Hi, I'd like us to add a small electric linear axis to the catalogue. The buyers are small machine builders and workshops who load presses and fixtures. It has to push a gripper into the machine and come right out again: when it's back, nothing may stand more than 40 mm past its foot on the tool side. I want 100 mm of working stroke and 135 mm between the end stops. The rest is there to stop it if it runs too far. It carries 5 kg, lying flat or standing upright, pushes with 120 N, and takes 120 N downward on the tool face at full reach. Speed is up to 2 m/s with light tools and 0.8 m/s with the 5 kg, and it should return to the same place within 0.1 mm either way. If the stop button cuts the power, the load mustn't drop.

It bolts down with four M6 on a 124 mm square. Our customers' tools have two M5 threads 52 mm apart, 12.5 mm above the centre of a 16 mm bore, and are screwed on from behind. Size 8 slot nuts should fit along the top of the moving part. The room, with all its movement but without plugs and cables, is 500 mm along the stroke, 380 mm across and 130 mm high. Keep it under 11 kg, because another axis often carries it. It runs all day indoors, in the dry. The main complaint about what people use now is broken cables. The customer's cabinet has 24 V and room for a motor driver.

We'd sell about 300 a year at a middle price, so cost matters, but not above everything. We're a machine shop: stock cutters only, money for one or two simple tools, none for moulds.

## Design

**What has to move**

A carriage on a fixed rail would leave the rail standing in the press. So the housing stands still and an arm slides through it with the tool on its end. With the arm back on its buffer, the tool face is 84.5 mm from the housing's middle and the foot ends at 70, so 14.5 mm stands out. The working stroke ends 17.5 mm before that, with 32 mm out. The motor and switches stay with the housing, so none of the axis's own cables moves with the arm; only the gripper's lead or hose still does. Where another axis carries this one, its cables to the cabinet bend too.

The 124 mm bolt square asks for a foot of about 140 mm, and I make the housing 140 long too. The arm is then 140 + 135 + two buffers standing 2.5 mm out = 280 mm. With a 12 mm plate at each end, the swept length is 280 + 24 + 135 = 439 mm.

**Holding 120 N at full reach**

The guide bushings sit 50 mm either side of the middle, and the tool face reaches 219.5 mm. The lever from the front pair is 169.5 mm, so the rear pair holds 120 × 169.5 / 100 = 203 N and the front pair 323 N, or 162 N a bushing. Open 16 mm ball bushings, rated at about 770 N, carry that easily.

Two bare 16 mm shafts, held only by the end plates, would be the simplest arm. Their stiffness EI is 210,000 × 6,430 = 1.35 × 10⁹ N mm². An extruded aluminium arm with a second moment of about 59,000 mm⁴ gives 4.13 × 10⁹, so the bare shafts would sag about three times as far. I use the extrusion and bond a hardened shaft along each side. Wings on the arm reach the shafts through the gaps in the bushings. The arm alone then sags 120 × 169.5² × 269.5 / (3 × 4.13 × 10⁹) = 0.075 mm. The shafts are 52 mm apart and 68 over both, which is the width of the end plates.

**Belt, pulley and motor**

A ball screw with 20 mm of lead would have to turn at 6,000 rpm for 2 m/s, too fast for a simple stepper. A rack needs a sprung pinion to lose its play. An open toothed belt, clamped at both ends of the arm, has neither problem. It is AT5, 25 mm wide, with 1,750 N steel cords. It passes over a smooth idler, under the pulley and over a second idler, which wraps it 130 degrees round the pulley, or 5.8 teeth.

Sixteen teeth feed 80 mm a turn: 1,500 rpm at 2 m/s, and 78.5 N for each newton metre. The hardest steady case is pushing 120 N upward while lifting the 5 kg load and about 1.6 kg of arm, 185 N in all. An 85 mm five-phase stepper gives 2.8 Nm running. Less 0.25 Nm of friction, that is 2.55 × 78.5 = 200 N. A 24-tooth pulley would bend the belt less, but gives only 134 N. The price of sixteen teeth is belt life, so I take high-flex cords and 50 mm idlers and treat the belt as a wearing part.

A gearbox of 3:1 would drive the motor to 4,500 rpm, so the drive is direct. The motor is 205 mm long and can't stand upright under a 130 mm limit. It lies across the stroke.

A belt doesn't lock itself, so the motor is bought with a brake that closes without current. Its 4 Nm hold 314 N, against 65 N of arm and load. The encoder comes with the motor too.

Pretension of 250 N pulls the pulley up with 2 × 250 × sin 65° = 453 N. The motor's shaft shouldn't carry that, and it ends 36 mm short of the belt's middle anyway. The pulley therefore has its own two bearings in brackets, and a backlash-free jaw coupling joins it to the motor. The motor comes off without slackening the belt. The pulley is one piece of C45 steel with its journals. Its AT5 grooves have straight flanks at 25 degrees, and the tooth tips are rounded to 0.5 mm. We have no AT5 hob, and stock gear hobs have 20 degrees and leave curved flanks. A pulley maker therefore cuts the grooves in our turned blanks, at extra cost.

**Gripping the belt without holes**

Each end lies in six grooves of a steel slider that hangs in a T-slot under the arm. A steel plate clamps it, with its screws beside the uncut belt. One slider is screwed home and the other is drawn outward by an M4 screw. I estimate that six teeth hold 530 N. Short of a crash, the worst pull is about 506 N: pretension plus 256 N, the tight run's estimated share of the brake's force. That is little margin, and the grip needs a pull test. A slip would drop an upright load, so the grip needs more teeth; their number, and the hold of the 5.8 teeth on the pulley, must be worked out for the rotor's pull in a crash too. Each tooth more makes foot, housing and arm 10 mm longer, and the room has 61 mm left.

**A housing in layers**

In one block, the room for belt and pulley would be undercut from above and from below, so the housing is a stack: base 35 mm, idler frame 17, carriage plate 12, and two guide blocks 44 high. Every pocket opens to a face. Four M6 × 80 bolts hold it together and short dowels locate the layers. The front guide block has one dowel in a cross slot, so the arm lines it up before it is bolted.

All this is aluminium; steel would make each layer almost three times as heavy. At 300 a year, two extrusion dies are the simple tools I can afford, one for the arm and one for both guide blocks. The other metal pieces are milled, turned or laser cut.

**Switches and leads**

Two flat inductive switches lie in milled pockets of the carriage plate and see the steel belt clamps pass 1 mm above them. The pocket sets the gap, so nothing is adjusted. Their leads run through the hollow base to a small junction board behind one five-pin plug. The switches and the brake use 24 V. The motor takes up to 130 V from its driver, so the cabinet must also feed that driver from the mains. Whether the buyers' cabinets can is still to be asked.

**Assembly and service**

The idlers go into their frame, the frame onto the base, then the plate with its switches. The belt is clamped in its sliders on the bench and laid over the idlers, and the pulley unit, lowered onto it, forms the loop in open view. The rear guide block is bolted down and the front one set loose. The arm's shafts are bonded while both end plates hold them. With one plate off again, the arm slides in and picks up both sliders, that plate goes back on, and the front block is bolted. Then the belt is tensioned and the motor fitted. Changing a switch means at least unbolting the axis, opening its bottom cover and connector block, and drawing the arm out.

**Check against the brief**

- Stroke: 135 mm between buffers, met. The switches should open about 14 mm before each buffer, 10 to 16 at the extremes, which leaves at least 103 mm. Switching points to be tested.
- Past the foot when back: 32 mm at the end of the working stroke, of 40 allowed, met.
- 120 N push: lying flat, the motor meets it at low speed, with 200 N. Upright with 5 kg it isn't shown: 185 N leave only 8%, so the motor's torque curve and the measured friction must confirm the 200 N, or the motor must be stronger. The belt's grip must be made stronger and pass its pull test. The stepper's thrust falls with speed.
- 120 N down at full reach: met, 162 N on each front bushing, plus about 10 N from the arm's own weight, against its 770 N. The 5 kg weigh 49 N and load the guide less, as long as their centre is within 200 mm of the tool face.
- 0.8 m/s with 5 kg: to be tested. Arm, load and rotor act like 9 kg and carry 2.9 J. The motor's 3.7 Nm peak brakes with 290 N, which takes 4.1 J over 14 mm but only 2.9 J over 10. Lowering a load upright costs another 65 N and must run slower if a switch opens late: 225 N take only 2.25 J over 10 mm. To keep the speed, the end stops must take the other 0.65 J.
- 2 m/s with light tools: the mechanism allows it; whether the motor reaches it in 100 mm is to be tested.
- Stopping if it runs too far: missed. At 2 m/s the empty arm and rotor carry about 8 J, and the small buffers are no crash stops. Shock absorbers must replace them, sized for this energy, the tool and the motor's push; finding room in the guide blocks may cost height.
- Return within 0.1 mm: to be tested. A half step is 80 / 1,000 = 0.08 mm.
- Load held without power: the closed brake meets it, 314 N against 65 N, but the belt's grip misses it: its six teeth have little margin and aren't sized for a crash. How far the load sinks before the brake closes is to be tested.
- Foot, tool and slot-nut interfaces: met, but the connector block leaves only 25 mm above one foot hole, so that bolt must be an M6 × 16 turned with a stub key. The end plates close the top slot, so its nuts must be the kind that swivel in from above.
- Room: 439 × 341 × 116 mm, within 500 × 380 × 130, met.
- Mass: about 9 kg against 11, met, with the motor's share estimated.
- Broken cables: met for the axis's own while its housing stands still. The gripper's lead has no guide in the model yet; that guide, and flexible cables for an axis that is carried, must be chosen before release.
- All-day running: missed until the belt has its change interval. The ball bushings are sealed, and the 6900 bearings are ordered sealed too; the life of grease and belt is to be tested. An upright load hangs on the belt, so that test must also set when it is changed.
- Price: not shown; the pieces, bought parts and both dies must be costed for 300 a year.

One more tight place: with the shortest belt and a buffer pressed flat, a belt clamp passes its idler with almost nothing to spare. The tolerances there must be added up, and the clamp's bevel lengthened if they close the gap; a shorter clamp would uncover the belt's last tooth.

Not yet in the model that follows:
- Stronger belt grip and shock absorbers: both hold up its release.
- The guide for the gripper's lead, and flexible cables for an axis that is carried: these hold it up too.
- The belt's change interval: this holds up the release too, as buyers will mount the axis upright.

design.py (build123d, millimetres) builds the pieces and their assembly, and ends with product, the parts list, where each made piece names the folder of its shop programs. Its other words: bodies: what moves as one, the first standing still; joins: how the copies of a body hold; joints: a tree, each at 0 in the pose drawn; stops: copies that meet at the end of a range; couples: gears, screws, belts and cables; cables: drawn only; order: each copy with the way it comes from, and how far; show: about six seconds of the product at work; stands: false if it is held, hung or bolted down; mounted: what a wall, door or bench holds; in_place: wound, tied or threaded where it sits; carries: the load of its use; yearly: how many are made in a year; spec: the ratings, loads, sizes and flows of such a product; drives: what moves each axis; tools: tool points with their payload. Part 1 of 2:

FILE: design.py
"""Belt-driven cantilever axis: 135 mm between its buffers, 100 mm of working stroke.

The arm runs along x, and the motor points to +y.
"""

import math

from build123d import *


# ---------------------------------------------------------------- Sizes

# Screws, by thread diameter
PITCH = {2.5: 0.45, 3: 0.5, 4: 0.7, 5: 0.8, 6: 1.0}
TAP_DRILL = {2.5: 2.05, 3: 2.5, 4: 3.3, 5: 4.2, 6: 5.0}
CLEARANCE = {2.5: 2.9, 3: 3.4, 4: 4.5, 5: 5.5, 6: 6.6}
COUNTERBORE = {3: 6, 4: 8, 5: 10, 6: 11}
CAP_HEAD = {2.5: (4.5, 2), 3: (5.5, 2.5), 4: (7, 3), 5: (8.5, 4), 6: (10, 5)}  # ISO 4762: head, key
SUNK_HEAD = {3: (6.72, 2)}  # ISO 10642: head, key
LEAD_IN, SMALL_LEAD_IN = 0.5, 0.3
DOWEL_DRILL = 4.8

# Housing: base, idler frame, carriage plate and two guide blocks, on four bolts. Each sits on two dowels, by a round hole and a short slot.
# The front block has one dowel in a slot across it: that takes the buffer's thrust, and lets the arm line the block up
LENGTH, WIDTH = 140, 100
SIDE = WIDTH / 2
FOOT_W, FOOT_T = 140, 10
FOOT_PITCH, FOOT_HOLE, FOOT_CBORE, FOOT_CBORE_DEPTH = 124, 6.5, 12, 6  # four M6 on a 124 square
BASE_H, FRAME_H, PLATE_H, BLOCK_H = 35, 17, 12, 44
FRAME_Z = BASE_H
PLATE_Z = FRAME_Z + FRAME_H
BLOCK_Z = PLATE_Z + PLATE_H
TOP_Z = BLOCK_Z + BLOCK_H
BOLT_X, BOLT_Y, BOLT_SINK = 62, 43.5, 6.5
BOLT_L, BOLT_TAP = 80, 16
DOWEL_D, DOWEL_PRESS, DOWEL_SLIP, DOWEL_IN, DOWEL_FLOAT = 5, 4.98, 5.02, 8, 1  # ISO 2338
DOWEL_X, BASE_DOWEL_X = 40, 50
BOLTS = [(sx * BOLT_X, sy * BOLT_Y) for sy in (1, -1) for sx in (1, -1)]
BASE_DOWELS = [(BASE_DOWEL_X, -BOLT_Y), (-BASE_DOWEL_X, -BOLT_Y)]
FRAME_DOWELS = [(DOWEL_X, -BOLT_Y), (-DOWEL_X, -BOLT_Y)]
BLOCK_DOWELS = [(DOWEL_X, BOLT_Y), (-DOWEL_X, BOLT_Y)]
PLATE_DOWELS = [*BLOCK_DOWELS, (0, -BOLT_Y)]
FOOT_HOLES = [(sx * FOOT_PITCH / 2, sy * FOOT_PITCH / 2) for sy in (1, -1) for sx in (1, -1)]
HOLLOW_L, HOLLOW_W, HOLLOW_R = 132, 66, 9  # room for the idlers and the switch leads
HATCH_L, HATCH_W, HATCH_T, HATCH_PLAY, HATCH_TAP = 134, 86, 3, 0.4, 6.5  # rebate of the bottom cover
HATCH_DEPTH = HATCH_T + HATCH_PLAY
HATCH_SCREWS = [(sx * 45, sy * 38) for sy in (1, -1) for sx in (1, -1)]
CHAMBER_W, WINDOW_W, WINDOW_R, WINDOW_L = 31, 34, 6, 123  # belt chamber in the frame, and the window over it
BAY_L, OUTLET_W, OUTLET_DEPTH = 21, 8, 14  # ways for the switch leads
BAY_X = (HOLLOW_L - BAY_L) / 2
OUTLET_X = BAY_X - (BAY_L - OUTLET_W) / 2
CHANNEL_W, CHANNEL_DEPTH = 54, 4  # the belt clamps run just above it

# Guide: two 16 mm shafts in open ball bushings
SHAFT_D, SHAFT_Y, SHAFT_Z = 16, 26, 83
SHAFT_TAP, BOND = 16, 0.1  # each shaft is bonded along its seat while both end plates hold it
SPIGOT_D, SPIGOT_L, SPIGOT_PLAY, SPIGOT_SEAT = 10, 2.5, 0.02, 2.7  # the shafts' ends, in bored seats of the end plates
BUSHING_D, BUSHING_L, BUSHING_X, BUSHING_GAP = 26, 36, 50, 78  # LME 16 OP, open over 78 degrees
BLOCK_INNER, BLOCK_MOUTH = 14.5, 16
CORE_D = 25.2  # as extruded, between the bushings' seats
BUSHING_SEAT = LENGTH / 2 - BUSHING_X + BUSHING_L / 2
BORE_Z = SHAFT_Z - BLOCK_Z
REBATE_Y, REBATE_H = 21, 3  # the belt clamps pass here, under a 45 degree slope
RELIEF_W, RELIEF_H, ARCH_H = 38, 4.5, 11.5  # over the front bracket, and over the coupling
BUFFER_D, BUFFER_T, BUFFER_OUT, BUFFER_Y, BUFFER_Z = 7, 7, 2.5, 19.2, 103.3  # its whole face lands clear of the tool screw's counterbore
BARB_D, BARB_W, BARB_AT, BARB_PLAY = 7.8, 1.5, 1, 0.1  # the groove that the buffer's barb snaps into, from the pocket's floor

# Arm: heights from the shafts' axes
ARM_L, ARM_W = 280, 27
ARM_TOP = TOP_Z - SHAFT_Z
ARM_BOTTOM = -11
SLOT_MOUTH, SLOT_W, SLOT_DEPTH, SLOT_LIP = 8, 16, 9, 3  # T-slot for size 8 nuts
WING_ROOT, WING_TIP, WING_Y = 13, 8, 19
VOID_W, VOID_H, VOID_Z = 22, 13, 1.5
TRACK_MOUTH, TRACK_W, TRACK_LIP, TRACK_H = 8, 22, 1.5, 3  # T-slot of the sliders
PORT_Y, PORT_Z, PORT_TAP = 9, 12.5, 12
END_W, END_H, END_T, END_BORE = 68, 44, 12, 16
END_MID = ARM_TOP - END_H / 2
TOOL_Z, TOOL_CBORE, TOOL_SINK = 15.5, 9.5, 6  # two M5 from behind hold the tool
SHAFT_CBORE, PORT_SINK = 12, 4.5
TENSION_Z = -10
NOTCH_W, NOTCH_H = 27, 3.5
DOCK_H, DOCK_DEPTH, DOCK_R = 12.6, 5.5, 4.5  # the slider's end lies in this pocket, whose depth gives the belt its take-up
STROKE, WORKING_STROKE = ARM_L - LENGTH - 2 * BUFFER_OUT, 100  # between the buffers, and inside the limit switches
ARM_X = STROKE / 2

# Belt 25 AT5 in an omega loop, 80 mm a turn. Its high-flex cords bear 50 mm idlers on its back
BELT_W, BELT_PITCH, BELT_WEB, BELT_CORD = 25, 5, 1.5, 0.61
TOOTH_H, TOOTH_TIP, TOOTH_ROOT = 1.2, 2.5, 3.6
BELT_TEETH, BELT_Z = 63, 67  # the height of its back
PULLEY_TEETH = 16
FEED = PULLEY_TEETH * BELT_PITCH
PITCH_R = FEED / (2 * math.pi)
PULLEY_D = round(2 * (PITCH_R - BELT_CORD), 2)
MOTOR_Z = 54
IDLER_D, IDLER_W, IDLER_X, IDLER_BORE = 50, 28, 37, 19.5
IDLER_Z = BELT_Z - IDLER_D / 2
CORD_R = IDLER_D / 2 + BELT_WEB - BELT_CORD
SPAN = math.hypot(IDLER_X, MOTOR_Z - IDLER_Z)
FREE_RUN = math.sqrt(SPAN**2 - (PITCH_R + CORD_R) ** 2)  # from idler to pulley
WRAP = math.atan2(IDLER_X, MOTOR_Z - IDLER_Z) - math.atan2(FREE_RUN, PITCH_R + CORD_R)  # on each idler, and twice on the pulley
HALF_LOOP = WRAP * (PITCH_R + CORD_R) + FREE_RUN
BEARING_ID, BEARING_OD, BEARING_W = 10, 22, 6  # 6900
SEAT_D, BUSH_D = BEARING_OD - 0.01, BEARING_ID + 0.01  # ISO 286 fits M6 and m5, in the idlers; shoulders and collars shut both rings in
AXLE_D, AXLE_PLAY, AXLE_L, AXLE_LOCK_Y = 8, 0.02, 80, 30
AXLE_FLAT, AXLE_FLAT_L, AXLE_TAP = 0.5, 8, 8
BUSH_COLLAR_D, BUSH_COLLAR_T = 13.5, 1.4

# Tension slider and belt clamp, from the slider's outer end and the belt's back. The screws stand beside the uncut belt,
# and draw the clamp onto the slider's ledges. Six teeth hold 530 N, against 250 N of pretension and 256 N of the brake's 315
GRIP_TEETH, LAST_GROOVE, FIRST_RIDGE = 6, 1, 3
GROOVES = [-LAST_GROOVE - k * BELT_PITCH for k in range(GRIP_TEETH)]
SLIDER_L, SLIDER_W, SLIDER_EDGE, SLIDER_HEAD_W = FIRST_RIDGE - GROOVES[-1], 38, 1, 21
GROOVE_Z, GROOVE_FLANK = BELT_WEB + TOOTH_H + 0.1, 30  # the AT5 flank is 25 degrees
BED_W, BED_Z = BELT_W + 0.4, BELT_WEB - 0.1  # between the ledges; the belt's web is squeezed by a tenth
SLIDE_PLAY, SLIDER_TAP = 0.4, 15.5
TRACK_Z = SHAFT_Z + ARM_BOTTOM - BELT_Z
SLIDER_FOOT, SLIDER_HEAD = TRACK_Z - SLIDE_PLAY / 2, TRACK_Z + TRACK_LIP + SLIDE_PLAY / 2
SLIDER_H = TRACK_Z + TRACK_LIP + TRACK_H - SLIDE_PLAY
CLAMP_W, CLAMP_T, CLAMP_R, CLAMP_SCREW_Y = 40, 3, 1, 16
CLAMP_NOSE, CLAMP_BEVEL, CLAMP_SETBACK = 0.5, 30, 1  # its inner end clears the idler with the shortest belt and the buffer pressed flat
CLAMP_L = SLIDER_L - CLAMP_SETBACK
CLAMP_SCREWS = [(x - BELT_PITCH / 2, s * CLAMP_SCREW_Y) for x in (GROOVES[1], GROOVES[3]) for s in (1, -1)]
TONGUE_W, TONGUE_END = NOTCH_W - 1, END_T - DOCK_DEPTH - SLIDE_PLAY
CLAMP_OUTLINE = [
    (-CLAMP_L, -CLAMP_W / 2), (-SLIDE_PLAY, -CLAMP_W / 2), (-SLIDE_PLAY, -TONGUE_W / 2), (TONGUE_END, -TONGUE_W / 2),
    (TONGUE_END, TONGUE_W / 2), (-SLIDE_PLAY, TONGUE_W / 2), (-SLIDE_PLAY, CLAMP_W / 2), (-CLAMP_L, CLAMP_W / 2),
]

# The tool end's slider is screwed home. The other one tensions the belt: it stands where the belt is just taut, and at 250 N has 1.5 mm left to go
HOME_X = ARM_X + ARM_L / 2 + DOCK_DEPTH
LAST_TOOTH = HOME_X - LAST_GROOVE - IDLER_X + HALF_LOOP  # along the cords, from the pulley's lowest point
TEETH = [LAST_TOOTH - k * BELT_PITCH for k in range(BELT_TEETH)]
TENSION_X = TEETH[-1] + HALF_LOOP - IDLER_X - LAST_GROOVE
PULLEY_TURN = math.degrees(min(TEETH, key=abs) / PITCH_R)

# Pulley, along its axis from the belt's middle. It runs in two bearings of its own
PULLEY_W, SHOULDER_D, SHOULDER_TO, JOURNAL_TO, STUB_TO = 28, 13, 15.5, 22, 35
JOURNAL_D, STUB_D = BEARING_ID + 0.01, BEARING_ID - 0.02  # m5 under the turning inner rings; the outer rings slide into H7 seats
ROOT_D, ROOT_W, PULLEY_FLANK, TIP_R = 21.8, 2.6, 25, 0.5  # the AT5 groove, cut by a pulley maker
BRACKET_W, BRACKET_T, BRACKET_H = 34, 9, 27
EAR_SPAN, EAR_T, EAR_X, EAR_TAP = 52, 6, 21.5, 11.5
EAR_Z = PLATE_Z - MOTOR_Z
SEAT_DEPTH = BEARING_W + 0.1
BRACKET_SCREWS = [(sx * EAR_X, sy * (SHOULDER_TO + BRACKET_T / 2)) for sy in (1, -1) for sx in (1, -1)]
NEST_W, NEST_Y, NEST_Z, EAR_ROOM = BRACKET_W + 0.1, 31, 37.5, 56  # the brackets' and the coupling's room in frame and plate

# Jaw coupling, bought. Each hub is clamped, and has a set screw on its shaft's flat
COUPLING_D, COUPLING_L, COUPLING_Y, HUB_L = 30, 32, 25, 10.5
JAW_L, JAW_ANGLE, SPIDER_T, SPIDER_BORE, SPIDER_RING = 10, 50, 9, 14, 18
HUB_SCREW_X, HUB_SEAT, HUB_SCREW_L, SET_SCREW_L = 10.5, 4, 12, 8
MOTOR_SHAFT_D, MOTOR_SHAFT_L, SHAFT_FLAT = 12, 30, 0.5

# Motor side
SIDE_T = 16
FLANGE, FLANGE_T, FLANGE_R, FLANGE_PITCH = 85, 6, 4, 70  # 85 mm stepper face: pilot 60, M5 on a 70 square
SPOT_D, SPOT_Y = 12, 4.5  # spot faces under its screws
PILOT_D, PILOT_DEPTH, ADAPTER_BORE = 60, 3, 36
MOTOR_Y = WIDTH / 2 + SIDE_T
FLANGE_HOLES = [(sx * FLANGE_PITCH / 2, sz * FLANGE_PITCH / 2) for sz in (1, -1) for sx in (1, -1)]
ADAPTER_X, ADAPTER_Z, ADAPTER_SINK, ADAPTER_TAP = 20, 32, 6, 12
ADAPTER_DOWELS = [(s * 23.5, -10.5) for s in (1, -1)]
ADAPTER_HOLES = [(sx * ADAPTER_X, sz * ADAPTER_Z) for sz in (1, -1) for sx in (1, -1)]
SIDE_W = (LENGTH - FLANGE) / 2
SIDE_H = MOTOR_Z + FLANGE / 2 - FRAME_Z  # the connector block leaves 25 over its foot hole: room for an M6 x 16 and a stub key
COVER_Z = 46  # room for an ISO 2936 key over the foot hole
COVER_H = MOTOR_Z + FLANGE / 2 - COVER_Z
SIDE_X = (LENGTH - SIDE_W) / 2
COVER_SCREW_Z, COVER_SCREW_Y, COVER_SINK, COVER_TAP = (60, 80), 7.5, 6, 10
ROOM_W, ROOM_DEPTH, ROOM_R, ROOM_FROM, ROOM_H = 23, 10, 3.5, 2.5, 48
PLUG_Z, PLUG_D, PLUG_HOLE, PLUG_ROOM = 64, 16, 16.4, 20  # M16 round plug, five pins
PLUG_FLAT, HOLE_FLAT = 7.4, 7.6  # from its axis; they keep it from turning
PANEL_W, PANEL_H, PANEL_T, PANEL_R, PANEL_SCREW, PANEL_TAP = 22, 36, 1.5, 1, 15, 8.5
PLUG_PINS = [(round(3.5 * math.cos(math.radians(a)), 2), round(3.5 * math.sin(math.radians(a)), 2)) for a in range(0, 181, 45)]
TAG_W, TAG_H, TAG_Z = 20, 9.5, 87.5
LABEL_L, LABEL_H, LABEL_X, LABEL_Z = 82, 34, 28, 87.5

# Limit switches: each sees a belt clamp over the last 14 mm of the stroke. A milled pocket sets its gap
SWITCH_X, SWITCH_W, SWITCH_L, SWITCH_H, SWITCH_GAP = 64.5, 8, 25, 5.5, 1
SWITCH_SCREW_Y, SWITCH_EYE_Y = 3, -8
SWITCH_Z = BELT_Z - CLAMP_T - SWITCH_GAP - SWITCH_H
POCKET_W, POCKET_L, POCKET_R, POCKET_Y = SWITCH_W + 0.2, 40, 3.5, 4
DROP_D, DROP_X, DROP_Y = 8, 63, 24  # the lead and its plug pass down through the plate here
CLIP_X, CLIP_Z, CLIP_EYE = (-8, 26), 14, 4

# Their board, from the plug's axis
BOARD_W, BOARD_FROM, BOARD_TO, BOARD_T, BOARD_R = 22, -25.5, 20.5, 1.6, 3
BOARD_SCREWS = [(6.5, -12), (-6.5, 12)]
BOARD_HOLE, PIN_HOLE = 2.7, 1.2
SOCKETS = [(-6.2, -21.3), (-6.2, -14.5)]

# Motor, from the middle of its flange face
BODY_L, REAR_L, REAR_PLATE_T, CAN_D, CAN_L, CAN_PCD = 121, 45, 4, 60, 31, 54
CAN_SEAM, CAN_WASHER = 5, 0.6
REAR_Y = BODY_L + REAR_L
CAN_Y = REAR_Y + REAR_PLATE_T
BOX_X, LID_X, LID_RIM, LID_SCREW_Y, LID_SCREW_Z = 52.5, 69, 4, 18.5, 38.5
BOX_Y = BODY_L + REAR_L / 2
GLAND_AT = (38, 143.5)
SMALL_GLANDS = [(43, 28), (43, -28)]
SOCKET_AT, SOCKET_W, SOCKET_PITCH, SOCKET_Z = (8.5, 149.5), 25, 18.3, 43.5
EARTH_AT, EARTH_Z = (8.5, 131), 46
REAR_SCREW_R, GROMMET_Y, EDGE = 38.5, 186, 0.4
STACK_FROM, STACK_L, STATOR_D, STATOR_BORE, POLES, POLE_W = 26, 80, 79, 50, 10, 8
CAVITY_X, STRIP_Y, DISC_Y, BRAKE_L = 28, 144, 150, 18

BELOW = (Align.CENTER, Align.CENTER, Align.MAX)
ABOVE = (Align.CENTER, Align.CENTER, Align.MIN)


# ---------------------------------------------------------------- Features


def face(origin, normal):
    """The plane at origin whose z is the outward normal; its x is the piece's x (y on an end face)."""
    return Plane(origin, x_dir=(0, 1, 0) if normal[0] else (1, 0, 0), z_dir=normal)


def drill(d, depth, lead_in=0.0):
    """A hole down from each current location, with a chamfer at its mouth."""
    Cylinder(d / 2, depth, align=BELOW, mode=Mode.SUBTRACT)
    if lead_in:
        Cone(d / 2 - lead_in, d / 2 + lead_in, 2 * lead_in, align=BELOW, mode=Mode.SUBTRACT)


def tap(m, depth):
    """A blind thread, drilled three pitches deeper."""
    drill(m, depth)
    drill(TAP_DRILL[m], depth + 3 * PITCH[m])


def dowel_hole(d):
    """Reamed past the dowel's end, and drilled a little deeper."""
    drill(d, DOWEL_IN + 0.5, LEAD_IN)
    drill(DOWEL_DRILL, DOWEL_IN + 1.5)


def dowel_slot(place, rotation=0):
    """Up from the underside: it holds a dowel one way, and leaves it free the other."""
    with BuildSketch() as s:
        with Locations(place):
            SlotCenterToCenter(DOWEL_FLOAT, DOWEL_SLIP, rotation=rotation)
    extrude(s.sketch, DOWEL_IN + 0.5, mode=Mode.SUBTRACT)


def dowel_seats(hole, slot):
    with Locations(face((*hole, 0), DOWN)):
        dowel_hole(DOWEL_SLIP)
    dowel_slot(slot)


def counterbore(m, sink, depth, d=None):
    drill(CLEARANCE[m], depth)
    drill(d or COUNTERBORE[m], sink)


def countersink(m, d, depth):
    drill(d, depth, (SUNK_HEAD[m][0] - d) / 2)


def turned(profile, axis=Axis.Z):
    """A solid of revolution from (radius, place along the axis) corners, about z or y."""
    with BuildPart() as p:
        with BuildSketch(Plane.XZ if axis == Axis.Z else Plane.XY):
            Polygon(*profile, align=None)
        revolve(axis=axis)
    return p.part


def ring(inner, outer, start, end, axis=Axis.Z):
    return turned([(inner / 2, start), (outer / 2, start), (outer / 2, end), (inner / 2, end)], axis)


def rim(part, axis, end):
    """The outer edges of the lowest (0) or highest (-1) face."""
    return part.faces().sort_by(axis)[end].outer_wire().edges()


UP, DOWN, REAR, FRONT, RIGHT, LEFT = (0, 0, 1), (0, 0, -1), (0, 1, 0), (0, -1, 0), (1, 0, 0), (-1, 0, 0)


# ---------------------------------------------------------------- Housing


def make_base():
    with BuildPart() as p:
        Box(LENGTH, WIDTH, BASE_H, align=ABOVE)
        Box(LENGTH, FOOT_W, FOOT_T, align=ABOVE)
        with BuildSketch():
            RectangleRounded(HOLLOW_L, HOLLOW_W, HOLLOW_R)
        extrude(amount=BASE_H, mode=Mode.SUBTRACT)
        with BuildSketch():
            RectangleRounded(HATCH_L, HATCH_W, HOLLOW_R)
        extrude(amount=HATCH_DEPTH, mode=Mode.SUBTRACT)
        with Locations([face((x, y, HATCH_DEPTH), DOWN) for x, y in HATCH_SCREWS]):
            tap(3, HATCH_TAP)
        with Locations([(x, y, FOOT_T) for x, y in FOOT_HOLES]):
            drill(FOOT_HOLE, FOOT_T)
            drill(FOOT_CBORE, FOOT_CBORE_DEPTH)
        with Locations([(x, y, BASE_H) for x, y in BOLTS]):
            tap(6, BOLT_TAP)
        with Locations([(x, y, BASE_H) for x, y in BASE_DOWELS]):
            dowel_hole(DOWEL_PRESS)
        with Locations([face((x, WIDTH / 2, MOTOR_Z + z), REAR) for x, z in ADAPTER_HOLES if z < 0]):
            tap(5, ADAPTER_TAP)
    return p.part


def make_bottom_cover():
    """Lies in the base's rebate, just clear of the mounting face; z = 0 is its outside."""
    with BuildPart() as p:
        with BuildSketch():
            RectangleRounded(HATCH_L - 2 * HATCH_PLAY, HATCH_W - 2 * HATCH_PLAY, HOLLOW_R)
        extrude(amount=HATCH_T)
        with Locations([face((x, y, 0), DOWN) for x, y in HATCH_SCREWS]):
            countersink(3, CLEARANCE[3], HATCH_T)
    return p.part


def make_idler_frame():
    with BuildPart() as p:
        Box(LENGTH, WIDTH, FRAME_H, align=ABOVE)
        with BuildSketch():
            RectangleRounded(HOLLOW_L, CHAMBER_W, WINDOW_R)
            with Locations((BAY_X, 0), (-BAY_X, 0)):
                RectangleRounded(BAY_L, HOLLOW_W, WINDOW_R)
        extrude(amount=FRAME_H, mode=Mode.SUBTRACT)
        with BuildSketch(Plane.XY.offset(NEST_Z - FRAME_Z)):
            with Locations((0, WIDTH / 2 - NEST_Y)):
                RectangleRounded(NEST_W, WIDTH, WINDOW_R)
        extrude(amount=FRAME_H, mode=Mode.SUBTRACT)
        with Locations((OUTLET_X, WIDTH / 2, FRAME_H)):
            Box(OUTLET_W, WIDTH, OUTLET_DEPTH, align=BELOW, mode=Mode.SUBTRACT)
        with Locations([(x, y, FRAME_H) for x, y in BOLTS]):
            drill(CLEARANCE[6], FRAME_H)
        dowel_seats(*BASE_DOWELS)
        with Locations([(x, y, FRAME_H) for x, y in FRAME_DOWELS]):
            dowel_hole(DOWEL_PRESS)
        with Locations([(x, y, FRAME_H) for x, y in BRACKET_SCREWS]):
            tap(4, EAR_TAP)
        with Locations([face((x, WIDTH / 2, IDLER_Z - FRAME_Z), REAR) for x in (IDLER_X, -IDLER_X)]):
            drill(AXLE_D, AXLE_L + 0.5, LEAD_IN)
            drill(AXLE_D - 0.2, AXLE_L + 1.5)
        with Locations([(x, AXLE_LOCK_Y, FRAME_H) for x in (IDLER_X, -IDLER_X)]):
            drill(4, PLATE_Z - IDLER_Z)
        with Locations([face((x, WIDTH / 2, MOTOR_Z + z - FRAME_Z), REAR) for x, z in ADAPTER_DOWELS]):
            dowel_hole(DOWEL_PRESS)
        with Locations(face((SIDE_X, WIDTH / 2, PLUG_Z - PANEL_SCREW - FRAME_Z), REAR)):
            tap(2.5, PANEL_TAP)
    return p.part


def make_carriage_plate():
    with BuildPart() as p:
        Box(LENGTH, WIDTH, PLATE_H, align=ABOVE)
        with Locations((0, 0, PLATE_H)):
            Box(LENGTH, CHANNEL_W, CHANNEL_DEPTH, align=BELOW, mode=Mode.SUBTRACT)
        with BuildSketch():
            RectangleRounded(WINDOW_L, WINDOW_W, WINDOW_R)
            RectangleRounded(EAR_ROOM, 2 * NEST_Y, WINDOW_R)
            with Locations((0, WIDTH / 2)):
                Rectangle(NEST_W, WIDTH)
            with Locations((DROP_X, DROP_Y), (-DROP_X, DROP_Y)):
                Circle(DROP_D / 2)
        extrude(amount=PLATE_H, mode=Mode.SUBTRACT)
        with BuildSketch(Plane.XY.offset(SWITCH_Z - PLATE_Z)):
            with Locations((SWITCH_X, POCKET_Y), (-SWITCH_X, POCKET_Y)):
                RectangleRounded(POCKET_W, POCKET_L, POCKET_R)
        extrude(amount=PLATE_H, mode=Mode.SUBTRACT)
        with Locations([(x, SWITCH_SCREW_Y, PLATE_H) for x in (SWITCH_X, -SWITCH_X)]):
            drill(3, PLATE_H)
        with Locations([(x, y, PLATE_H) for x, y in BOLTS]):
            drill(CLEARANCE[6], PLATE_H)
        dowel_seats(*FRAME_DOWELS)
        with Locations([(x, y, PLATE_H) for x, y in PLATE_DOWELS]):
            dowel_hole(DOWEL_PRESS)
    return p.part


def guide_section(stock=0.0):
    """The guide blocks' extrusion, from the housing's middle and their underside; stock is left on underside and outer face."""
    with BuildSketch() as s:
        Polygon(
            (REBATE_Y, -stock), (SIDE + stock, -stock), (SIDE + stock, BLOCK_H), (BLOCK_INNER, BLOCK_H),
            (BLOCK_INNER, REBATE_H + REBATE_Y - BLOCK_INNER), (REBATE_Y, REBATE_H), align=None)
        with Locations((SHAFT_Y, BORE_Z)):
            Circle(CORE_D / 2, mode=Mode.SUBTRACT)
            Rectangle(SHAFT_Y, BLOCK_MOUTH, align=(Align.MAX, Align.CENTER), mode=Mode.SUBTRACT)
    return s.sketch


def guide_block(motor_side):
    with BuildPart() as p:
        extrude(Plane.YZ * guide_section(), LENGTH / 2, both=True)
        with Locations(face((LENGTH / 2, SHAFT_Y, BORE_Z), RIGHT), face((-LENGTH / 2, SHAFT_Y, BORE_Z), LEFT)):
            drill(BUSHING_D, BUSHING_SEAT, LEAD_IN)
        with BuildSketch():
            RectangleRounded(RELIEF_W, 2 * (WIDTH if motor_side else NEST_Y), WINDOW_R)
        extrude(amount=ARCH_H if motor_side else RELIEF_H, mode=Mode.SUBTRACT)
        with Locations([(x, y, BLOCK_H) for x, y in BOLTS if y > 0]):
            counterbore(6, BOLT_SINK, BLOCK_H)
        with Locations([face((x, SHAFT_Y, 0), DOWN) for x in (BUSHING_X, -BUSHING_X)]):
            drill(4, BORE_Z)
        with Locations(face((-LENGTH / 2, BUFFER_Y, BUFFER_Z - BLOCK_Z), LEFT)):
            drill(BUFFER_D, BUFFER_T - BUFFER_OUT, SMALL_LEAD_IN)
            with Locations((0, 0, BUFFER_OUT - BUFFER_T + BARB_AT + BARB_W)):
                drill(BARB_D, BARB_W)
        if motor_side:
            dowel_seats(*BLOCK_DOWELS)
            with Locations([face((x, WIDTH / 2, MOTOR_Z + z - BLOCK_Z), REAR) for x, z in ADAPTER_HOLES if z > 0]):
                drill(5, WIDTH / 2 - SHAFT_Y)
            with Locations(face((SIDE_X, WIDTH / 2, PLUG_Z + PANEL_SCREW - BLOCK_Z), REAR)):
                tap(2.5, PANEL_TAP)
        else:
            dowel_slot((0, BOLT_Y), 90)
    return p.part


def make_rear_guide_block():
    return guide_block(motor_side=True)


def make_front_guide_block():
    return guide_block(motor_side=False)


def make_buffer():
    body, barb, back = BUFFER_D / 2, (BARB_D - BARB_PLAY) / 2, BARB_AT + BARB_W - BARB_PLAY
    with BuildPart() as p:
        add(turned([
            (0, 0), (body - LEAD_IN, 0), (body, LEAD_IN), (body, BARB_AT), (barb, back - LEAD_IN), (barb, back),
            (body, back), (body, BUFFER_T), (0, BUFFER_T),
        ]))
    return p.part


def make_motor_adapter():
    """Lies on z = 0 with the motor's face up."""
    with BuildPart() as p:
        Box(FLANGE, FLANGE, SIDE_T, align=ABOVE)
        with Locations((0, 0, SIDE_T)):
            drill(PILOT_D, PILOT_DEPTH, LEAD_IN)
            drill(ADAPTER_BORE, SIDE_T)
            with Locations(FLANGE_HOLES):
                drill(5, SIDE_T)
            with Locations(ADAPTER_HOLES):
                counterbore(5, ADAPTER_SINK, SIDE_T)
        with Locations([face((x, z, 0), DOWN) for x, z in ADAPTER_DOWELS]):
            drill(DOWEL_SLIP, SIDE_T, LEAD_IN)
        with Locations([face((FLANGE / 2, z - MOTOR_Z, COVER_SCREW_Y), RIGHT) for z in COVER_SCREW_Z]):
            tap(4, COVER_TAP)
    return p.part


def side_block(high):
    """A block beside the adapter: its back is on z = 0, its lower end on y = 0."""
    Box(SIDE_W, high, SIDE_T, align=(Align.CENTER, Align.MIN, Align.MAX))


def make_connector_block():
    with BuildPart() as p:
        side_block(SIDE_H)
        with BuildSketch():
            with Locations((0, ROOM_FROM + ROOM_H / 2)):
                RectangleRounded(ROOM_W, ROOM_H, ROOM_R)
        extrude(amount=-ROOM_DEPTH, mode=Mode.SUBTRACT)
        with Locations((0, PLUG_Z - FRAME_Z)):
            drill(PLUG_ROOM, SIDE_T)
            with Locations((0, PANEL_SCREW), (0, -PANEL_SCREW)):
                drill(CLEARANCE[2.5], SIDE_T)
            with Locations(BOARD_SCREWS):
                drill(2.5, SIDE_T)
    return p.part


def make_cover_block():
    """Fills the corner beside the adapter, opposite the connector block."""
    with BuildPart() as p:
        side_block(COVER_H)
        with Locations([face((-SIDE_W / 2, z - COVER_Z, -COVER_SCREW_Y), LEFT) for z in COVER_SCREW_Z]):
            counterbore(4, COVER_SINK, SIDE_W)
    return p.part


def make_connector_plate():
    with BuildPart() as p:
        with BuildSketch():
            RectangleRounded(PANEL_W, PANEL_H, PANEL_R)
            Circle(PLUG_HOLE / 2, mode=Mode.SUBTRACT)
            with Locations((0, -HOLE_FLAT)):
                Rectangle(PLUG_HOLE, 1, align=(Align.CENTER, Align.MAX))
            with Locations((0, PANEL_SCREW), (0, -PANEL_SCREW)):
                Circle(CLEARANCE[2.5] / 2, mode=Mode.SUBTRACT)
        extrude(amount=PANEL_T)
    return p.part


def make_junction_board():
    with BuildPart() as p:
        with BuildSketch():
            with Locations((0, (BOARD_FROM + BOARD_TO) / 2)):
                RectangleRounded(BOARD_W, BOARD_TO - BOARD_FROM, BOARD_R)
            with Locations(*BOARD_SCREWS, (0, PANEL_SCREW), (0, -PANEL_SCREW)):
                Circle(BOARD_HOLE / 2, mode=Mode.SUBTRACT)
            with Locations(PLUG_PINS):
                Circle(PIN_HOLE / 2, mode=Mode.SUBTRACT)
        extrude(amount=BOARD_T)
    return p.part


# ---------------------------------------------------------------- Arm


def arm_section(seat_stock=0.0):
    """The arm's extrusion; its wings carry the shafts and pass through the bushings' gaps."""
    with BuildSketch() as s:
        with Locations((0, (ARM_TOP + ARM_BOTTOM) / 2)):
            Rectangle(ARM_W, ARM_TOP - ARM_BOTTOM)
        wing = [(ARM_W / 2, -WING_ROOT / 2), (WING_Y, -WING_TIP / 2), (WING_Y, WING_TIP / 2), (ARM_W / 2, WING_ROOT / 2)]
        Polygon(*wing, *[(-y, -z) for y, z in wing], align=None)
        with Locations((SHAFT_Y - BOND, 0), (BOND - SHAFT_Y, 0)):
            Circle(SHAFT_D / 2 - seat_stock, mode=Mode.SUBTRACT)
        with Locations((0, ARM_TOP)):
            Rectangle(SLOT_MOUTH, 2 * SLOT_DEPTH, mode=Mode.SUBTRACT)
        with Locations((0, ARM_TOP - (SLOT_LIP + SLOT_DEPTH) / 2)):
            RectangleRounded(SLOT_W, SLOT_DEPTH - SLOT_LIP, 0.5, mode=Mode.SUBTRACT)
        with Locations((0, ARM_BOTTOM)):
            Rectangle(TRACK_MOUTH, 2 * (TRACK_LIP + TRACK_H), mode=Mode.SUBTRACT)
        with Locations((0, ARM_BOTTOM + TRACK_LIP + TRACK_H / 2)):
            RectangleRounded(TRACK_W, TRACK_H, 0.5, mode=Mode.SUBTRACT)
        with Locations((0, VOID_Z)):
            RectangleRounded(VOID_W, VOID_H, 3, mode=Mode.SUBTRACT)
        with Locations((0, END_MID)):
            Circle(END_BORE / 2, mode=Mode.SUBTRACT)
    return s.sketch


def make_arm():
    with BuildPart() as p:
        extrude(Plane.YZ * arm_section(), ARM_L / 2, both=True)
        with Locations([face((s * ARM_L / 2, y, PORT_Z), (s, 0, 0)) for s in (1, -1) for y in (PORT_Y, -PORT_Y)]):
            tap(4, PORT_TAP)
    return p.part


def make_guide_shaft():
    r, spigot, end = SHAFT_D / 2, (SPIGOT_D - SPIGOT_PLAY) / 2, ARM_L / 2 + SPIGOT_L
    half = [(r, ARM_L / 2 - LEAD_IN), (r - LEAD_IN, ARM_L / 2), (spigot, ARM_L / 2), (spigot, end - SMALL_LEAD_IN), (spigot - SMALL_LEAD_IN, end), (0, end)]
    with BuildPart() as p:
        add(turned([*[(x, -z) for x, z in half[::-1]], *half]))
        with Locations(face((0, 0, end), UP), face((0, 0, -end), DOWN)):
            tap(6, SHAFT_TAP)
    return p.part


def make_end_plate():
    """Lies on its inner face; y is up from the shafts' axes."""
    with BuildPart() as p:
        with Locations((0, END_MID)):
            Box(END_W, END_H, END_T, align=ABOVE)
        with Locations((0, ARM_TOP - END_H)):
            Box(NOTCH_W, 2 * NOTCH_H, END_T, align=ABOVE, mode=Mode.SUBTRACT)
        with BuildSketch():
            with Locations((0, ARM_TOP - END_H)):
                RectangleRounded(2 * REBATE_Y, 2 * DOCK_H, DOCK_R)
        extrude(amount=DOCK_DEPTH, mode=Mode.SUBTRACT)
        with Locations((0, END_MID, END_T)):
            drill(END_BORE, END_T)
        with Locations([(x, 0, END_T) for x in (SHAFT_Y, -SHAFT_Y)]):
            counterbore(6, BOLT_SINK, END_T, SHAFT_CBORE)
        with Locations([face((x, 0, 0), DOWN) for x in (SHAFT_Y, -SHAFT_Y)]):
            drill(SPIGOT_D, SPIGOT_SEAT, SMALL_LEAD_IN)
        with Locations((PORT_Y, PORT_Z, END_T), (-PORT_Y, PORT_Z, END_T), (0, TENSION_Z, END_T)):
            counterbore(4, PORT_SINK, END_T)
        with Locations([face((x, TOOL_Z, 0), DOWN) for x in (SHAFT_Y, -SHAFT_Y)]):
            counterbore(5, TOOL_SINK, END_T, TOOL_CBORE)
    return p.part


def belt_groove():
    """Takes one tooth of the belt; its ends are round where they run into the ledges."""
    flank = GROOVE_Z * math.tan(math.radians(GROOVE_FLANK))
    with BuildPart() as p:
        with BuildSketch(Plane.XZ):
            Trapezoid(TOOTH_TIP + 2 * flank, GROOVE_Z, 90 - GROOVE_FLANK, align=(Align.CENTER, Align.MIN))
        extrude(amount=BELT_W / 2, both=True)
        with GridLocations(0, BELT_W, 1, 2):
            Cylinder(TOOTH_TIP / 2, GROOVE_Z, align=ABOVE)
        with GridLocations(TOOTH_TIP, BELT_W, 2, 2):
            Cone(flank, 0, GROOVE_Z, align=ABOVE)
    return p.part


def make_tension_slider():
    """Hangs in the arm's lower T-slot with the belt's teeth in its grooves; its screw pulls it toward +x."""
    foot, neck, head = SLIDER_W / 2, TRACK_MOUTH / 2 - SLIDE_PLAY, SLIDER_HEAD_W / 2
    half = [
        (BED_W / 2, BED_Z), (BED_W / 2, 0), (foot, 0), (foot, SLIDER_EDGE), (foot + SLIDER_EDGE - SLIDER_FOOT, SLIDER_FOOT),
        (neck, SLIDER_FOOT), (neck, SLIDER_HEAD), (head, SLIDER_HEAD), (head, SLIDER_H),
    ]
    groove = belt_groove()
    with BuildPart() as p:
        with BuildSketch(Plane.YZ):
            Polygon(*half, *[(-y, z) for y, z in half[::-1]], align=None)
        extrude(amount=-SLIDER_L)
        with Locations([(x, 0) for x in GROOVES]):
            add(groove, mode=Mode.SUBTRACT)
        with Locations([(x, y, SLIDER_H) for x, y in CLAMP_SCREWS]):
            drill(3, SLIDER_H)
        with Locations(face((0, 0, SHAFT_Z + TENSION_Z - BELT_Z), RIGHT)):
            tap(4, SLIDER_TAP)
    return p.part


def make_belt_clamp():
    """Keeps the belt in the slider's grooves, and is a limit switch's flag. Its tongue, in the end plate's notch, shows how far the slider is drawn."""
    run = (CLAMP_T - CLAMP_NOSE) / math.tan(math.radians(CLAMP_BEVEL))
    with BuildPart() as p:
        with BuildSketch() as outline:
            Polygon(*CLAMP_OUTLINE, align=None)
            fillet(outline.vertices(), CLAMP_R)
        extrude(amount=-CLAMP_T)
        with BuildSketch(Plane.XZ):
            Polygon((-CLAMP_L, -CLAMP_NOSE), (-CLAMP_L, -CLAMP_T), (run - CLAMP_L, -CLAMP_T), align=None)
        extrude(amount=CLAMP_W / 2, both=True, mode=Mode.SUBTRACT)
        with Locations([face((x, y, -CLAMP_T), DOWN) for x, y in CLAMP_SCREWS]):
            countersink(3, CLEARANCE[3], CLAMP_T)
    return p.part


# ---------------------------------------------------------------- Drive


def pulley_section():
    """Sixteen AT5 grooves, one of them on +y, between teeth with rounded tips."""
    half, top = ROOT_W / ROOT_D, PULLEY_D / 2 + 1
    x, y = ROOT_D / 2 * math.sin(half), ROOT_D / 2 * math.cos(half)
    mouth = x + (top - y) * math.tan(math.radians(PULLEY_FLANK))
    with BuildSketch() as groove:
        with BuildLine():
            ThreePointArc((-x, y), (0, ROOT_D / 2), (x, y))
            Polyline((x, y), (mouth, top), (-mouth, top), (-x, y))
        make_face()
    with BuildSketch() as s:
        Circle(PULLEY_D / 2)
        with PolarLocations(0, PULLEY_TEETH):
            add(groove.sketch, mode=Mode.SUBTRACT)
        fillet([v for v in s.vertices() if math.hypot(v.X, v.Y) > (ROOT_D + PULLEY_D) / 4], TIP_R)
    return s.sketch


def make_pulley():
    """Teeth, both journals and the coupling's stub in one piece, along z."""
    journal, stub, shoulder = JOURNAL_D / 2, STUB_D / 2, SHOULDER_D / 2
    with BuildPart() as p:
        add(turned([
            (0, -JOURNAL_TO), (journal - LEAD_IN, -JOURNAL_TO), (journal, LEAD_IN - JOURNAL_TO), (journal, -SHOULDER_TO),
            (shoulder, -SHOULDER_TO), (shoulder, SHOULDER_TO), (journal, SHOULDER_TO), (journal, JOURNAL_TO),
            (stub, JOURNAL_TO), (stub, STUB_TO - LEAD_IN), (stub - LEAD_IN, STUB_TO), (0, STUB_TO),
        ]))
        extrude(pulley_section(), PULLEY_W / 2, both=True)
        with Locations((0, BEARING_ID / 2, COUPLING_Y)):
            Box(BEARING_ID, 2 * SHAFT_FLAT, HUB_L, align=ABOVE, mode=Mode.SUBTRACT)
    return p.part


def make_pulley_bracket():
    """Carries one end of the pulley; the bearing goes in from z = 0."""
    with BuildPart() as p:
        with BuildSketch():
            Rectangle(BRACKET_W, BRACKET_H)
            with Locations((0, EAR_Z + EAR_T / 2)):
                Rectangle(EAR_SPAN, EAR_T)
        extrude(amount=-BRACKET_T)
        drill(BEARING_OD, SEAT_DEPTH, LEAD_IN)
        drill(IDLER_BORE, BRACKET_T)
        with Locations([face((x, EAR_Z + EAR_T, -BRACKET_T / 2), REAR) for x in (EAR_X, -EAR_X)]):
            drill(CLEARANCE[4], EAR_T)
    return p.part


def make_idler():
    with BuildPart() as p:
        Cylinder(IDLER_D / 2, IDLER_W)
        chamfer(p.edges().filter_by(GeomType.CIRCLE), LEAD_IN)
        with Locations(face((0, 0, IDLER_W / 2), UP), face((0, 0, -IDLER_W / 2), DOWN)):
            drill(IDLER_BORE, IDLER_W)
            drill(SEAT_D, BEARING_W, LEAD_IN)
    return p.part


def make_idler_bush():
    """Pressed into a bearing's inner ring; its collar keeps the idler in the middle of the chamber."""
    with BuildPart() as p:
        Cylinder(BUSH_D / 2, BEARING_W, align=ABOVE)
        chamfer(rim(p, Axis.Z, -1), SMALL_LEAD_IN)
        Cylinder(BUSH_COLLAR_D / 2, BUSH_COLLAR_T, align=BELOW)
        with Locations(face((0, 0, -BUSH_COLLAR_T), DOWN)):
            drill(AXLE_D, BUSH_COLLAR_T + BEARING_W, SMALL_LEAD_IN)
    return p.part


def make_idler_axle():
    """Runs from z = 0 at the housing's side down to -z; the thread is for drawing it out."""
    radius = (AXLE_D - AXLE_PLAY) / 2
    with BuildPart() as p:
        Cylinder(radius, AXLE_L, align=BELOW)
        chamfer(p.edges().filter_by(GeomType.CIRCLE), LEAD_IN)
        tap(4, AXLE_TAP)
        with Locations((0, AXLE_D / 2, AXLE_LOCK_Y - WIDTH / 2)):
            Box(AXLE_D, 2 * AXLE_FLAT, AXLE_FLAT_L, mode=Mode.SUBTRACT)
    return p.part


def belt_point(s, lift):
    """The place s along the belt's cords from the pulley's lowest point, lifted toward the teeth."""
    run = abs(s)
    if run <= WRAP * PITCH_R:
        a, r = run / PITCH_R, PITCH_R - lift
        x, z = r * math.sin(a), MOTOR_Z - r * math.cos(a)
    elif run <= WRAP * PITCH_R + FREE_RUN:
        t, r = run - WRAP * PITCH_R, PITCH_R - lift
        x, z = r * math.sin(WRAP) + t * math.cos(WRAP), MOTOR_Z - r * math.cos(WRAP) + t * math.sin(WRAP)
    elif run <= HALF_LOOP:
        a, r = (HALF_LOOP - run) / CORD_R, CORD_R + lift
        x, z = IDLER_X - r * math.sin(a), IDLER_Z + r * math.cos(a)
    else:
        x, z = IDLER_X + run - HALF_LOOP, IDLER_Z + CORD_R + lift
    return math.copysign(x, s), z


def belt_length(*marks):
    """The belt from the first mark to the last; it turns from straight to curved at each of them."""
    back, root, tip = BELT_CORD - BELT_WEB, BELT_CORD, BELT_CORD + TOOTH_H
    tooth = [(-TOOTH_ROOT, 0), (TOOTH_ROOT, 0), (TOOTH_ROOT, root), (TOOTH_TIP, tip), (-TOOTH_TIP, tip), (-TOOTH_ROOT, root)]
    with BuildPart() as p:
        with BuildSketch(Plane.XZ):
            with BuildLine():
                for lift in (back, root):
                    for k, (a, b) in enumerate(zip(marks, marks[1:])):
                        if k % 2 or len(marks) == 2:
                            Line(belt_point(a, lift), belt_point(b, lift))
                        else:
                            ThreePointArc(belt_point(a, lift), belt_point((a + b) / 2, lift), belt_point(b, lift))
                for s in (marks[0], marks[-1]):
                    Line(belt_point(s, back), belt_point(s, root))
            make_face()
            for s in TEETH:
                if marks[0] <= s < marks[-1]:
                    Polygon(*[belt_point(s + w / 2, lift) for w, lift in tooth], align=None)
        extrude(amount=BELT_W / 2, both=True)
    return p.part


# The belt is one uncut length. Its loop is drawn with the housing and its two runs with the arm, which carries them
def make_belt_loop():
    turns = [WRAP * PITCH_R, WRAP * PITCH_R + FREE_RUN, HALF_LOOP]
    return belt_length(*[-s for s in turns[::-1]], *turns)


def belt_run(end):
    """From an idler to the belt's end, which is cut flush with its slider at x = end."""
    with BuildPart() as p:
        add(belt_length(*sorted(math.copysign(s, end) for s in (HALF_LOOP, HALF_LOOP + abs(end) - IDLER_X + BELT_PITCH))))
        split(bisect_by=Plane.YZ.offset(end), keep=Keep.BOTTOM if end > 0 else Keep.TOP)
    return p.part


def make_long_belt_run():
    return belt_run(HOME_X)


def make_short_belt_run():
    return belt_run(TENSION_X)


# ---------------------------------------------------------------- Standard parts


def key_socket(across, top, depth):
    with BuildPart() as p:
        with BuildSketch(Plane.XY.offset(top)):
            RegularPolygon(across / 2, 6, major_radius=False)
        extrude(amount=-depth)
    return p.part


def shank(m, length):
    point = 0.12 * m
    return [(0, -length), (m / 2 - point, -length), (m / 2, point - length)]


def cap_screw(m, length):
    head, key = CAP_HEAD[m]
    return turned([*shank(m, length), (m / 2, 0), (head / 2, 0), (head / 2, 0.9 * m), (head / 2 - 0.08 * m, m), (0, m)]) - key_socket(key, m, 0.55 * m)


def sunk_screw(m, length):
    head, key = SUNK_HEAD[m]
    return turned([*shank(m, length), (m / 2, (m - head) / 2), (head / 2, 0), (0, 0)]) - key_socket(key, 0, 0.45 * m)


def button_screw(length):
    return turned([*shank(2.5, length), (1.25, 0), (2.35, 0), (2.35, 0.2), (2.15, 0.56), (1.6, 1.1), (0.95, 1.4), (0, 1.4)]) - key_socket(1.5, 1.4, 1)


def pan_screw(m, length, head, high):
    with BuildPart() as p:
        add(turned([*shank(m, length), (m / 2, 0), (head / 2, 0), (head / 2, 0.45 * high), (0.43 * head, 0.78 * high), (0.29 * head, high), (0, high)]))
        with Locations((0, 0, high)):
            Box(0.5 * head, 0.6, 0.5 * high, align=BELOW, mode=Mode.SUBTRACT)
            Box(0.6, 0.5 * head, 0.5 * high, align=BELOW, mode=Mode.SUBTRACT)
    return p.part


def set_screw(length):
    return turned([*shank(4, length), (2, 0), (0, 0)]) - key_socket(2, 0, 0.39 * length)


def dowel(length):
    r = DOWEL_D / 2
    return turned([(0, 0), (r - 0.5, 0), (r, 0.5), (r, length - 0.5), (r - 0.5, length), (0, length)])


def hexagon(across, bore, start, end):
    with BuildPart() as p:
        with BuildSketch(Plane.XY.offset(start)):
            RegularPolygon(across / 2, 6, major_radius=False, rotation=30)
        extrude(amount=end - start)
        corner, cut = 0.58 * across, 0.04 * across
        add(turned([(bore / 2, start), (corner, start), (corner, end - cut), (across / 2, end), (bore / 2, end)]), mode=Mode.INTERSECT)
    return p.part


def make_ball_bushing():
    """Along z, open toward -x; the set screw enters the dimple on -y."""
    r, half = BUSHING_D / 2, BUSHING_L / 2
    side = [
        (SHAFT_D / 2 + 0.02, half - 1), (r - 2, half - 1), (r - 2, half), (r - 0.4, half), (r, half - 0.4),
        (r, 12.45), (r - 0.55, 12.45), (r - 0.55, 11.15), (r, 11.15),
    ]
    with BuildPart() as p:
        add(turned([*side, *[(x, -z) for x, z in side[::-1]]]))
        with BuildSketch():
            rise = BUSHING_D * math.tan(math.radians(BUSHING_GAP / 2))
            Polygon((0, 0), (-BUSHING_D, rise), (-BUSHING_D, -rise), align=None)
        extrude(amount=half, both=True, mode=Mode.SUBTRACT)
        with Locations(face((0, -r, 0), FRONT)):
            drill(4.1, 1)
    return p.part


def make_limit_switch():
    """Lies on z = 0 and senses upward; its lead leaves toward +y."""
    with BuildPart() as p:
        Box(SWITCH_W, SWITCH_L, SWITCH_H, align=ABOVE)
        fillet(p.edges().filter_by(Axis.Z), 0.5)
        with Locations((0, SWITCH_SCREW_Y, SWITCH_H)):
            countersink(3, CLEARANCE[3], SWITCH_H)
        with Locations((0, SWITCH_EYE_Y, SWITCH_H)):
            drill(6, 0.1)  # sensing face
    return p.part


def sectors(inner, outer, spread, middles):
    """Pieces of a ring, each so many degrees wide."""
    with BuildSketch() as s:
        for a in middles:
            Polygon((0, 0), *around(outer, a - spread / 2, a + spread / 2), align=None)
        Circle(outer / 2, mode=Mode.INTERSECT)
        Circle(inner / 2, mode=Mode.SUBTRACT)
    return s.sketch


def coupling_hub(bore):
    """Its back lies on z = 0, its two jaws point up."""
    with BuildPart() as p:
        add(ring(bore, COUPLING_D, 0, HUB_L))
        chamfer(p.faces().sort_by(Axis.Z)[0].edges(), SMALL_LEAD_IN)
        extrude(Plane.XY.offset(HUB_L) * sectors(SPIDER_RING + 0.6, COUPLING_D, JAW_ANGLE, (45, 225)), JAW_L)
        chamfer(p.edges().group_by(Axis.Z)[-1].filter_by(GeomType.LINE), LEAD_IN)
        Box(COUPLING_D, 1, HUB_L, align=(Align.MIN, Align.CENTER, Align.MIN), mode=Mode.SUBTRACT)  # slit
        with Locations(face((HUB_SCREW_X, COUPLING_D / 2, HUB_L / 2), REAR)):
            counterbore(3, COUPLING_D / 2 - HUB_SEAT, COUPLING_D / 2)
            drill(3, COUPLING_D)
        with Locations(face((0, COUPLING_D / 2, HUB_L / 2), REAR)):
            drill(4, COUPLING_D / 2)
    return p.part


def make_spider():
    with BuildPart() as p:
        with BuildSketch():
            add(sectors(SPIDER_BORE, COUPLING_D - 1, 90 - JAW_ANGLE, range(0, 360, 90)))
            Circle(SPIDER_RING / 2)
            Circle(SPIDER_BORE / 2, mode=Mode.SUBTRACT)
        extrude(amount=SPIDER_T / 2, both=True)
    return p.part


def make_plug_shell():
    """Its flange lies on z = 0."""
    r = PLUG_D / 2
    with BuildPart() as p:
        add(turned([
            (6.5, -4), (7, -4), (7, -5), (6.5, -5), (6.5, -6.5), (r, -6.5), (r, 0), (10, 0), (10, 1.5), (9.3, 2),
            (r + 0.4, 2), (r + 0.4, 3.5), (r - 0.5, 3.5), (r - 0.5, 4.5), (r, 4.5), (r, 9.5), (r - 0.5, 10), (6.5, 10),
        ]))
        with Locations((0, -r)):
            Box(PLUG_D, 2 * (r - PLUG_FLAT), 6.5, align=BELOW, mode=Mode.SUBTRACT)
    return p.part


def make_plug_insert():
    with BuildPart() as p:
        add(turned([(0, -6.5), (6.5, -6.5), (6.5, -5), (7, -5), (7, -4), (6.5, -4), (6.5, 9), (6.2, 9), (6.2, 3), (0, 3)]))
        with Locations([(x, y, 3) for x, y in PLUG_PINS]):
            drill(1, 10)
        with Locations((0, -5.7, 3)):
            Box(1.8, 1.4, 6, align=ABOVE)  # key
    return p.part


def contact_pin(start, end):
    return turned([(0, start), (0.5, start), (0.5, end - 0.4), (0.2, end), (0, end)])

def make_switch_socket():
    with BuildPart() as p:
        Box(7, 4.2, 4, align=ABOVE)
        with Locations((0, 0, 0.8)):
            Box(5.1, 3.1, 4, align=ABOVE, mode=Mode.SUBTRACT)
        with BuildSketch(Plane.YZ):
            Polygon((2.1, 2), (2.5, 2), (2.1, 3.2), align=None)  # barb
        extrude(amount=1.5, both=True)
    return p.part


def make_switch_plug():
    with BuildPart() as p:
        with Locations((0, 0, 0.8)):
            Box(5, 3, 5.7, align=ABOVE)
        with BuildSketch(Plane.YZ):
            Polygon((1.5, 5.9), (2.6, 5.9), (2.6, 2), (2.15, 2), (2.6, 1), (3.1, 1), (3.1, 6.5), (1.5, 6.5), align=None)  # latch
        extrude(amount=1.5, both=True)
    return p.part


def make_cable_clip():
    with BuildPart() as p:
        Box(12, 12, 1.5, align=ABOVE)
        Box(6, 8, 7, align=ABOVE)
        with Locations(face((3, 0, CLIP_EYE), RIGHT)):
            drill(3.4, 6)
        with Locations((0, 0, CLIP_EYE)):
            Box(6, 2, 3, align=ABOVE, mode=Mode.SUBTRACT)  # the lead is pressed in here
    return p.part


def label(length, high, thick):
    with BuildPart() as p:
        with BuildSketch():
            RectangleRounded(length, high, 1)
        extrude(amount=thick)
    return p.part


# ---------------------------------------------------------------- The bought motor, along y


def make_motor_casing():
    with BuildPart() as p:
        with BuildSketch(Plane.XZ):
            RectangleRounded(FLANGE, FLANGE, FLANGE_R)
            Circle(STATOR_BORE / 2, mode=Mode.SUBTRACT)
            with Locations(FLANGE_HOLES):
                Circle(CLEARANCE[5] / 2, mode=Mode.SUBTRACT)
        extrude(amount=-FLANGE_T)
        with Locations([face((x, FLANGE_T, z), REAR) for x, z in FLANGE_HOLES]):
            drill(SPOT_D, FLANGE_T - SPOT_Y)
        r, pilot = FLANGE / 2 - 0.1, PILOT_D / 2 - 0.015
        add(turned([
            (8, -2), (pilot - 0.3, -2), (pilot, -1.7), (pilot, 0), (r, 0), (r, BODY_L - EDGE), (r - EDGE, BODY_L),
            (STATOR_D / 2, BODY_L), (STATOR_D / 2, 8), (21, 8), (20, 14), (16, 14), (16, 4), (14, 4), (14, 3), (8, 3),
        ], Axis.Y))
    return p.part


def make_motor_stator():
    with BuildPart() as p:
        with BuildSketch(Plane.XZ.offset(-STACK_FROM)):
            Circle(STATOR_D / 2)
            Circle(34, mode=Mode.SUBTRACT)
            Circle(27.5)
            with PolarLocations(31, POLES):
                Rectangle(10, POLE_W)
            Circle(STATOR_BORE / 2, mode=Mode.SUBTRACT)
            with PolarLocations(26, POLES, start_angle=180 / POLES):
                Rectangle(5, 2.5, mode=Mode.SUBTRACT)
        extrude(amount=-STACK_L)
    return p.part


def make_motor_coil():
    with BuildPart() as p:
        with BuildSketch(Plane.YZ.offset(28)):
            with Locations((STACK_FROM + STACK_L / 2, 0)):
                RectangleRounded(STACK_L + 12, POLE_W + 8, 6)
                Rectangle(STACK_L, POLE_W, mode=Mode.SUBTRACT)
        extrude(amount=5)
    return p.part


def make_motor_rotor():
    """Three stacks, each two toothed cups with a magnet between; their 50 teeth are left smooth"""
    r, cup = MOTOR_SHAFT_D / 2, STATOR_BORE / 2 - 0.2
    outline = [(0, -MOTOR_SHAFT_L), (r - 0.5, -MOTOR_SHAFT_L), (r, 0.5 - MOTOR_SHAFT_L), (r, 14), (8, 14), (8, STACK_FROM)]
    for k in range(6):
        y = STACK_FROM + k * 13.6
        outline += [(22, y), (cup, y), (cup, y + 12), (22, y + 12)]
    outline += [(8, STACK_FROM + STACK_L), (8, BODY_L), (r, BODY_L), (r, CAN_Y + 27), (0, CAN_Y + 27)]
    with BuildPart() as p:
        add(turned(outline, Axis.Y))
        with Locations((0, -MOTOR_SHAFT_L, r)):
            Box(MOTOR_SHAFT_D, 2 * 24, 2 * SHAFT_FLAT, mode=Mode.SUBTRACT)
    return p.part


def lid_screw_places():
    return [(BOX_Y + sy * LID_SCREW_Y, sz * LID_SCREW_Z) for sy, sz in ((1, 1), (-1, -1), (-1, 1), (1, -1))]


def around(radius, *angles):
    return [(radius * math.cos(math.radians(a)), radius * math.sin(math.radians(a))) for a in angles]


REAR_SCREWS = around(REAR_SCREW_R, 45, 135, 225, 315)
CAN_SCREWS = around(CAN_PCD / 2, 60, 180, 300)
SOCKET_SCREWS = [(SOCKET_AT[0] + sx * SOCKET_PITCH / 2, SOCKET_AT[1] + sy * SOCKET_PITCH / 2) for sx in (1, -1) for sy in (1, -1)]
SOCKET_PINS = [*around(4.8, *range(0, 360, 45)), (1.7, 0), (-1.7, 0)]


def make_motor_rear_housing():
    """Rear shield, encoder chamber and terminal box in one casting."""
    with BuildPart() as p:
        r = FLANGE / 2 - 0.1
        add(turned([(0, BODY_L), (r - EDGE, BODY_L), (r, BODY_L + EDGE), (r, REAR_Y), (0, REAR_Y)], Axis.Y))
        with BuildSketch(Plane.YZ.offset(22)):
            with Locations((BOX_Y, 0)):
                RectangleRounded(REAR_L, FLANGE, 3)
        extrude(amount=BOX_X - 22)
        with BuildSketch(Plane.XY.offset(SOCKET_Z)):
            with Locations(SOCKET_AT):
                RectangleRounded(SOCKET_W + 2, SOCKET_W + 1, 3)
        extrude(amount=-12)
        with Locations((*EARTH_AT, EARTH_Z)):
            Cylinder(5, 8, align=BELOW)
            drill(4, 7)
        with BuildSketch(Plane.XZ.offset(-REAR_Y)):
            Circle(35)
            with Locations((CAVITY_X - 3, 0)):
                Rectangle(FLANGE, FLANGE, align=(Align.MIN, Align.CENTER), mode=Mode.SUBTRACT)
        extrude(amount=REAR_L - 14, mode=Mode.SUBTRACT)
        with BuildSketch(Plane.YZ.offset(CAVITY_X)):
            with Locations((BOX_Y, 0)):
                Rectangle(REAR_L - 6, FLANGE - 8)
            with Locations(lid_screw_places()):
                Circle(4, mode=Mode.SUBTRACT)
        extrude(amount=BOX_X, mode=Mode.SUBTRACT)
        with Locations(face((0, BODY_L, 0), FRONT)):
            drill(32, 10)
            drill(28, 11)
            drill(16, REAR_L)
        with Locations(face((CAVITY_X + 3.5, BODY_L, 0), FRONT)):
            drill(6, 5)  # winding leads
        with Locations((*GLAND_AT, FLANGE / 2)):
            drill(27, 0.5)
            drill(19, 7)
        with Locations((*SOCKET_AT, SOCKET_Z)):
            drill(16, 16)
        with Locations([(x, y, SOCKET_Z) for x, y in SOCKET_SCREWS]):
            drill(2.5, 4)
        with Locations([face((x, REAR_Y, z), REAR) for x, z in SMALL_GLANDS]):
            drill(10, 8)
        with Locations([face((x, REAR_Y, z), REAR) for x, z in REAR_SCREWS]):
            drill(3, 5)
        with Locations([face((BOX_X, y, z), RIGHT) for y, z in lid_screw_places()]):
            drill(3, 6)
    return p.part
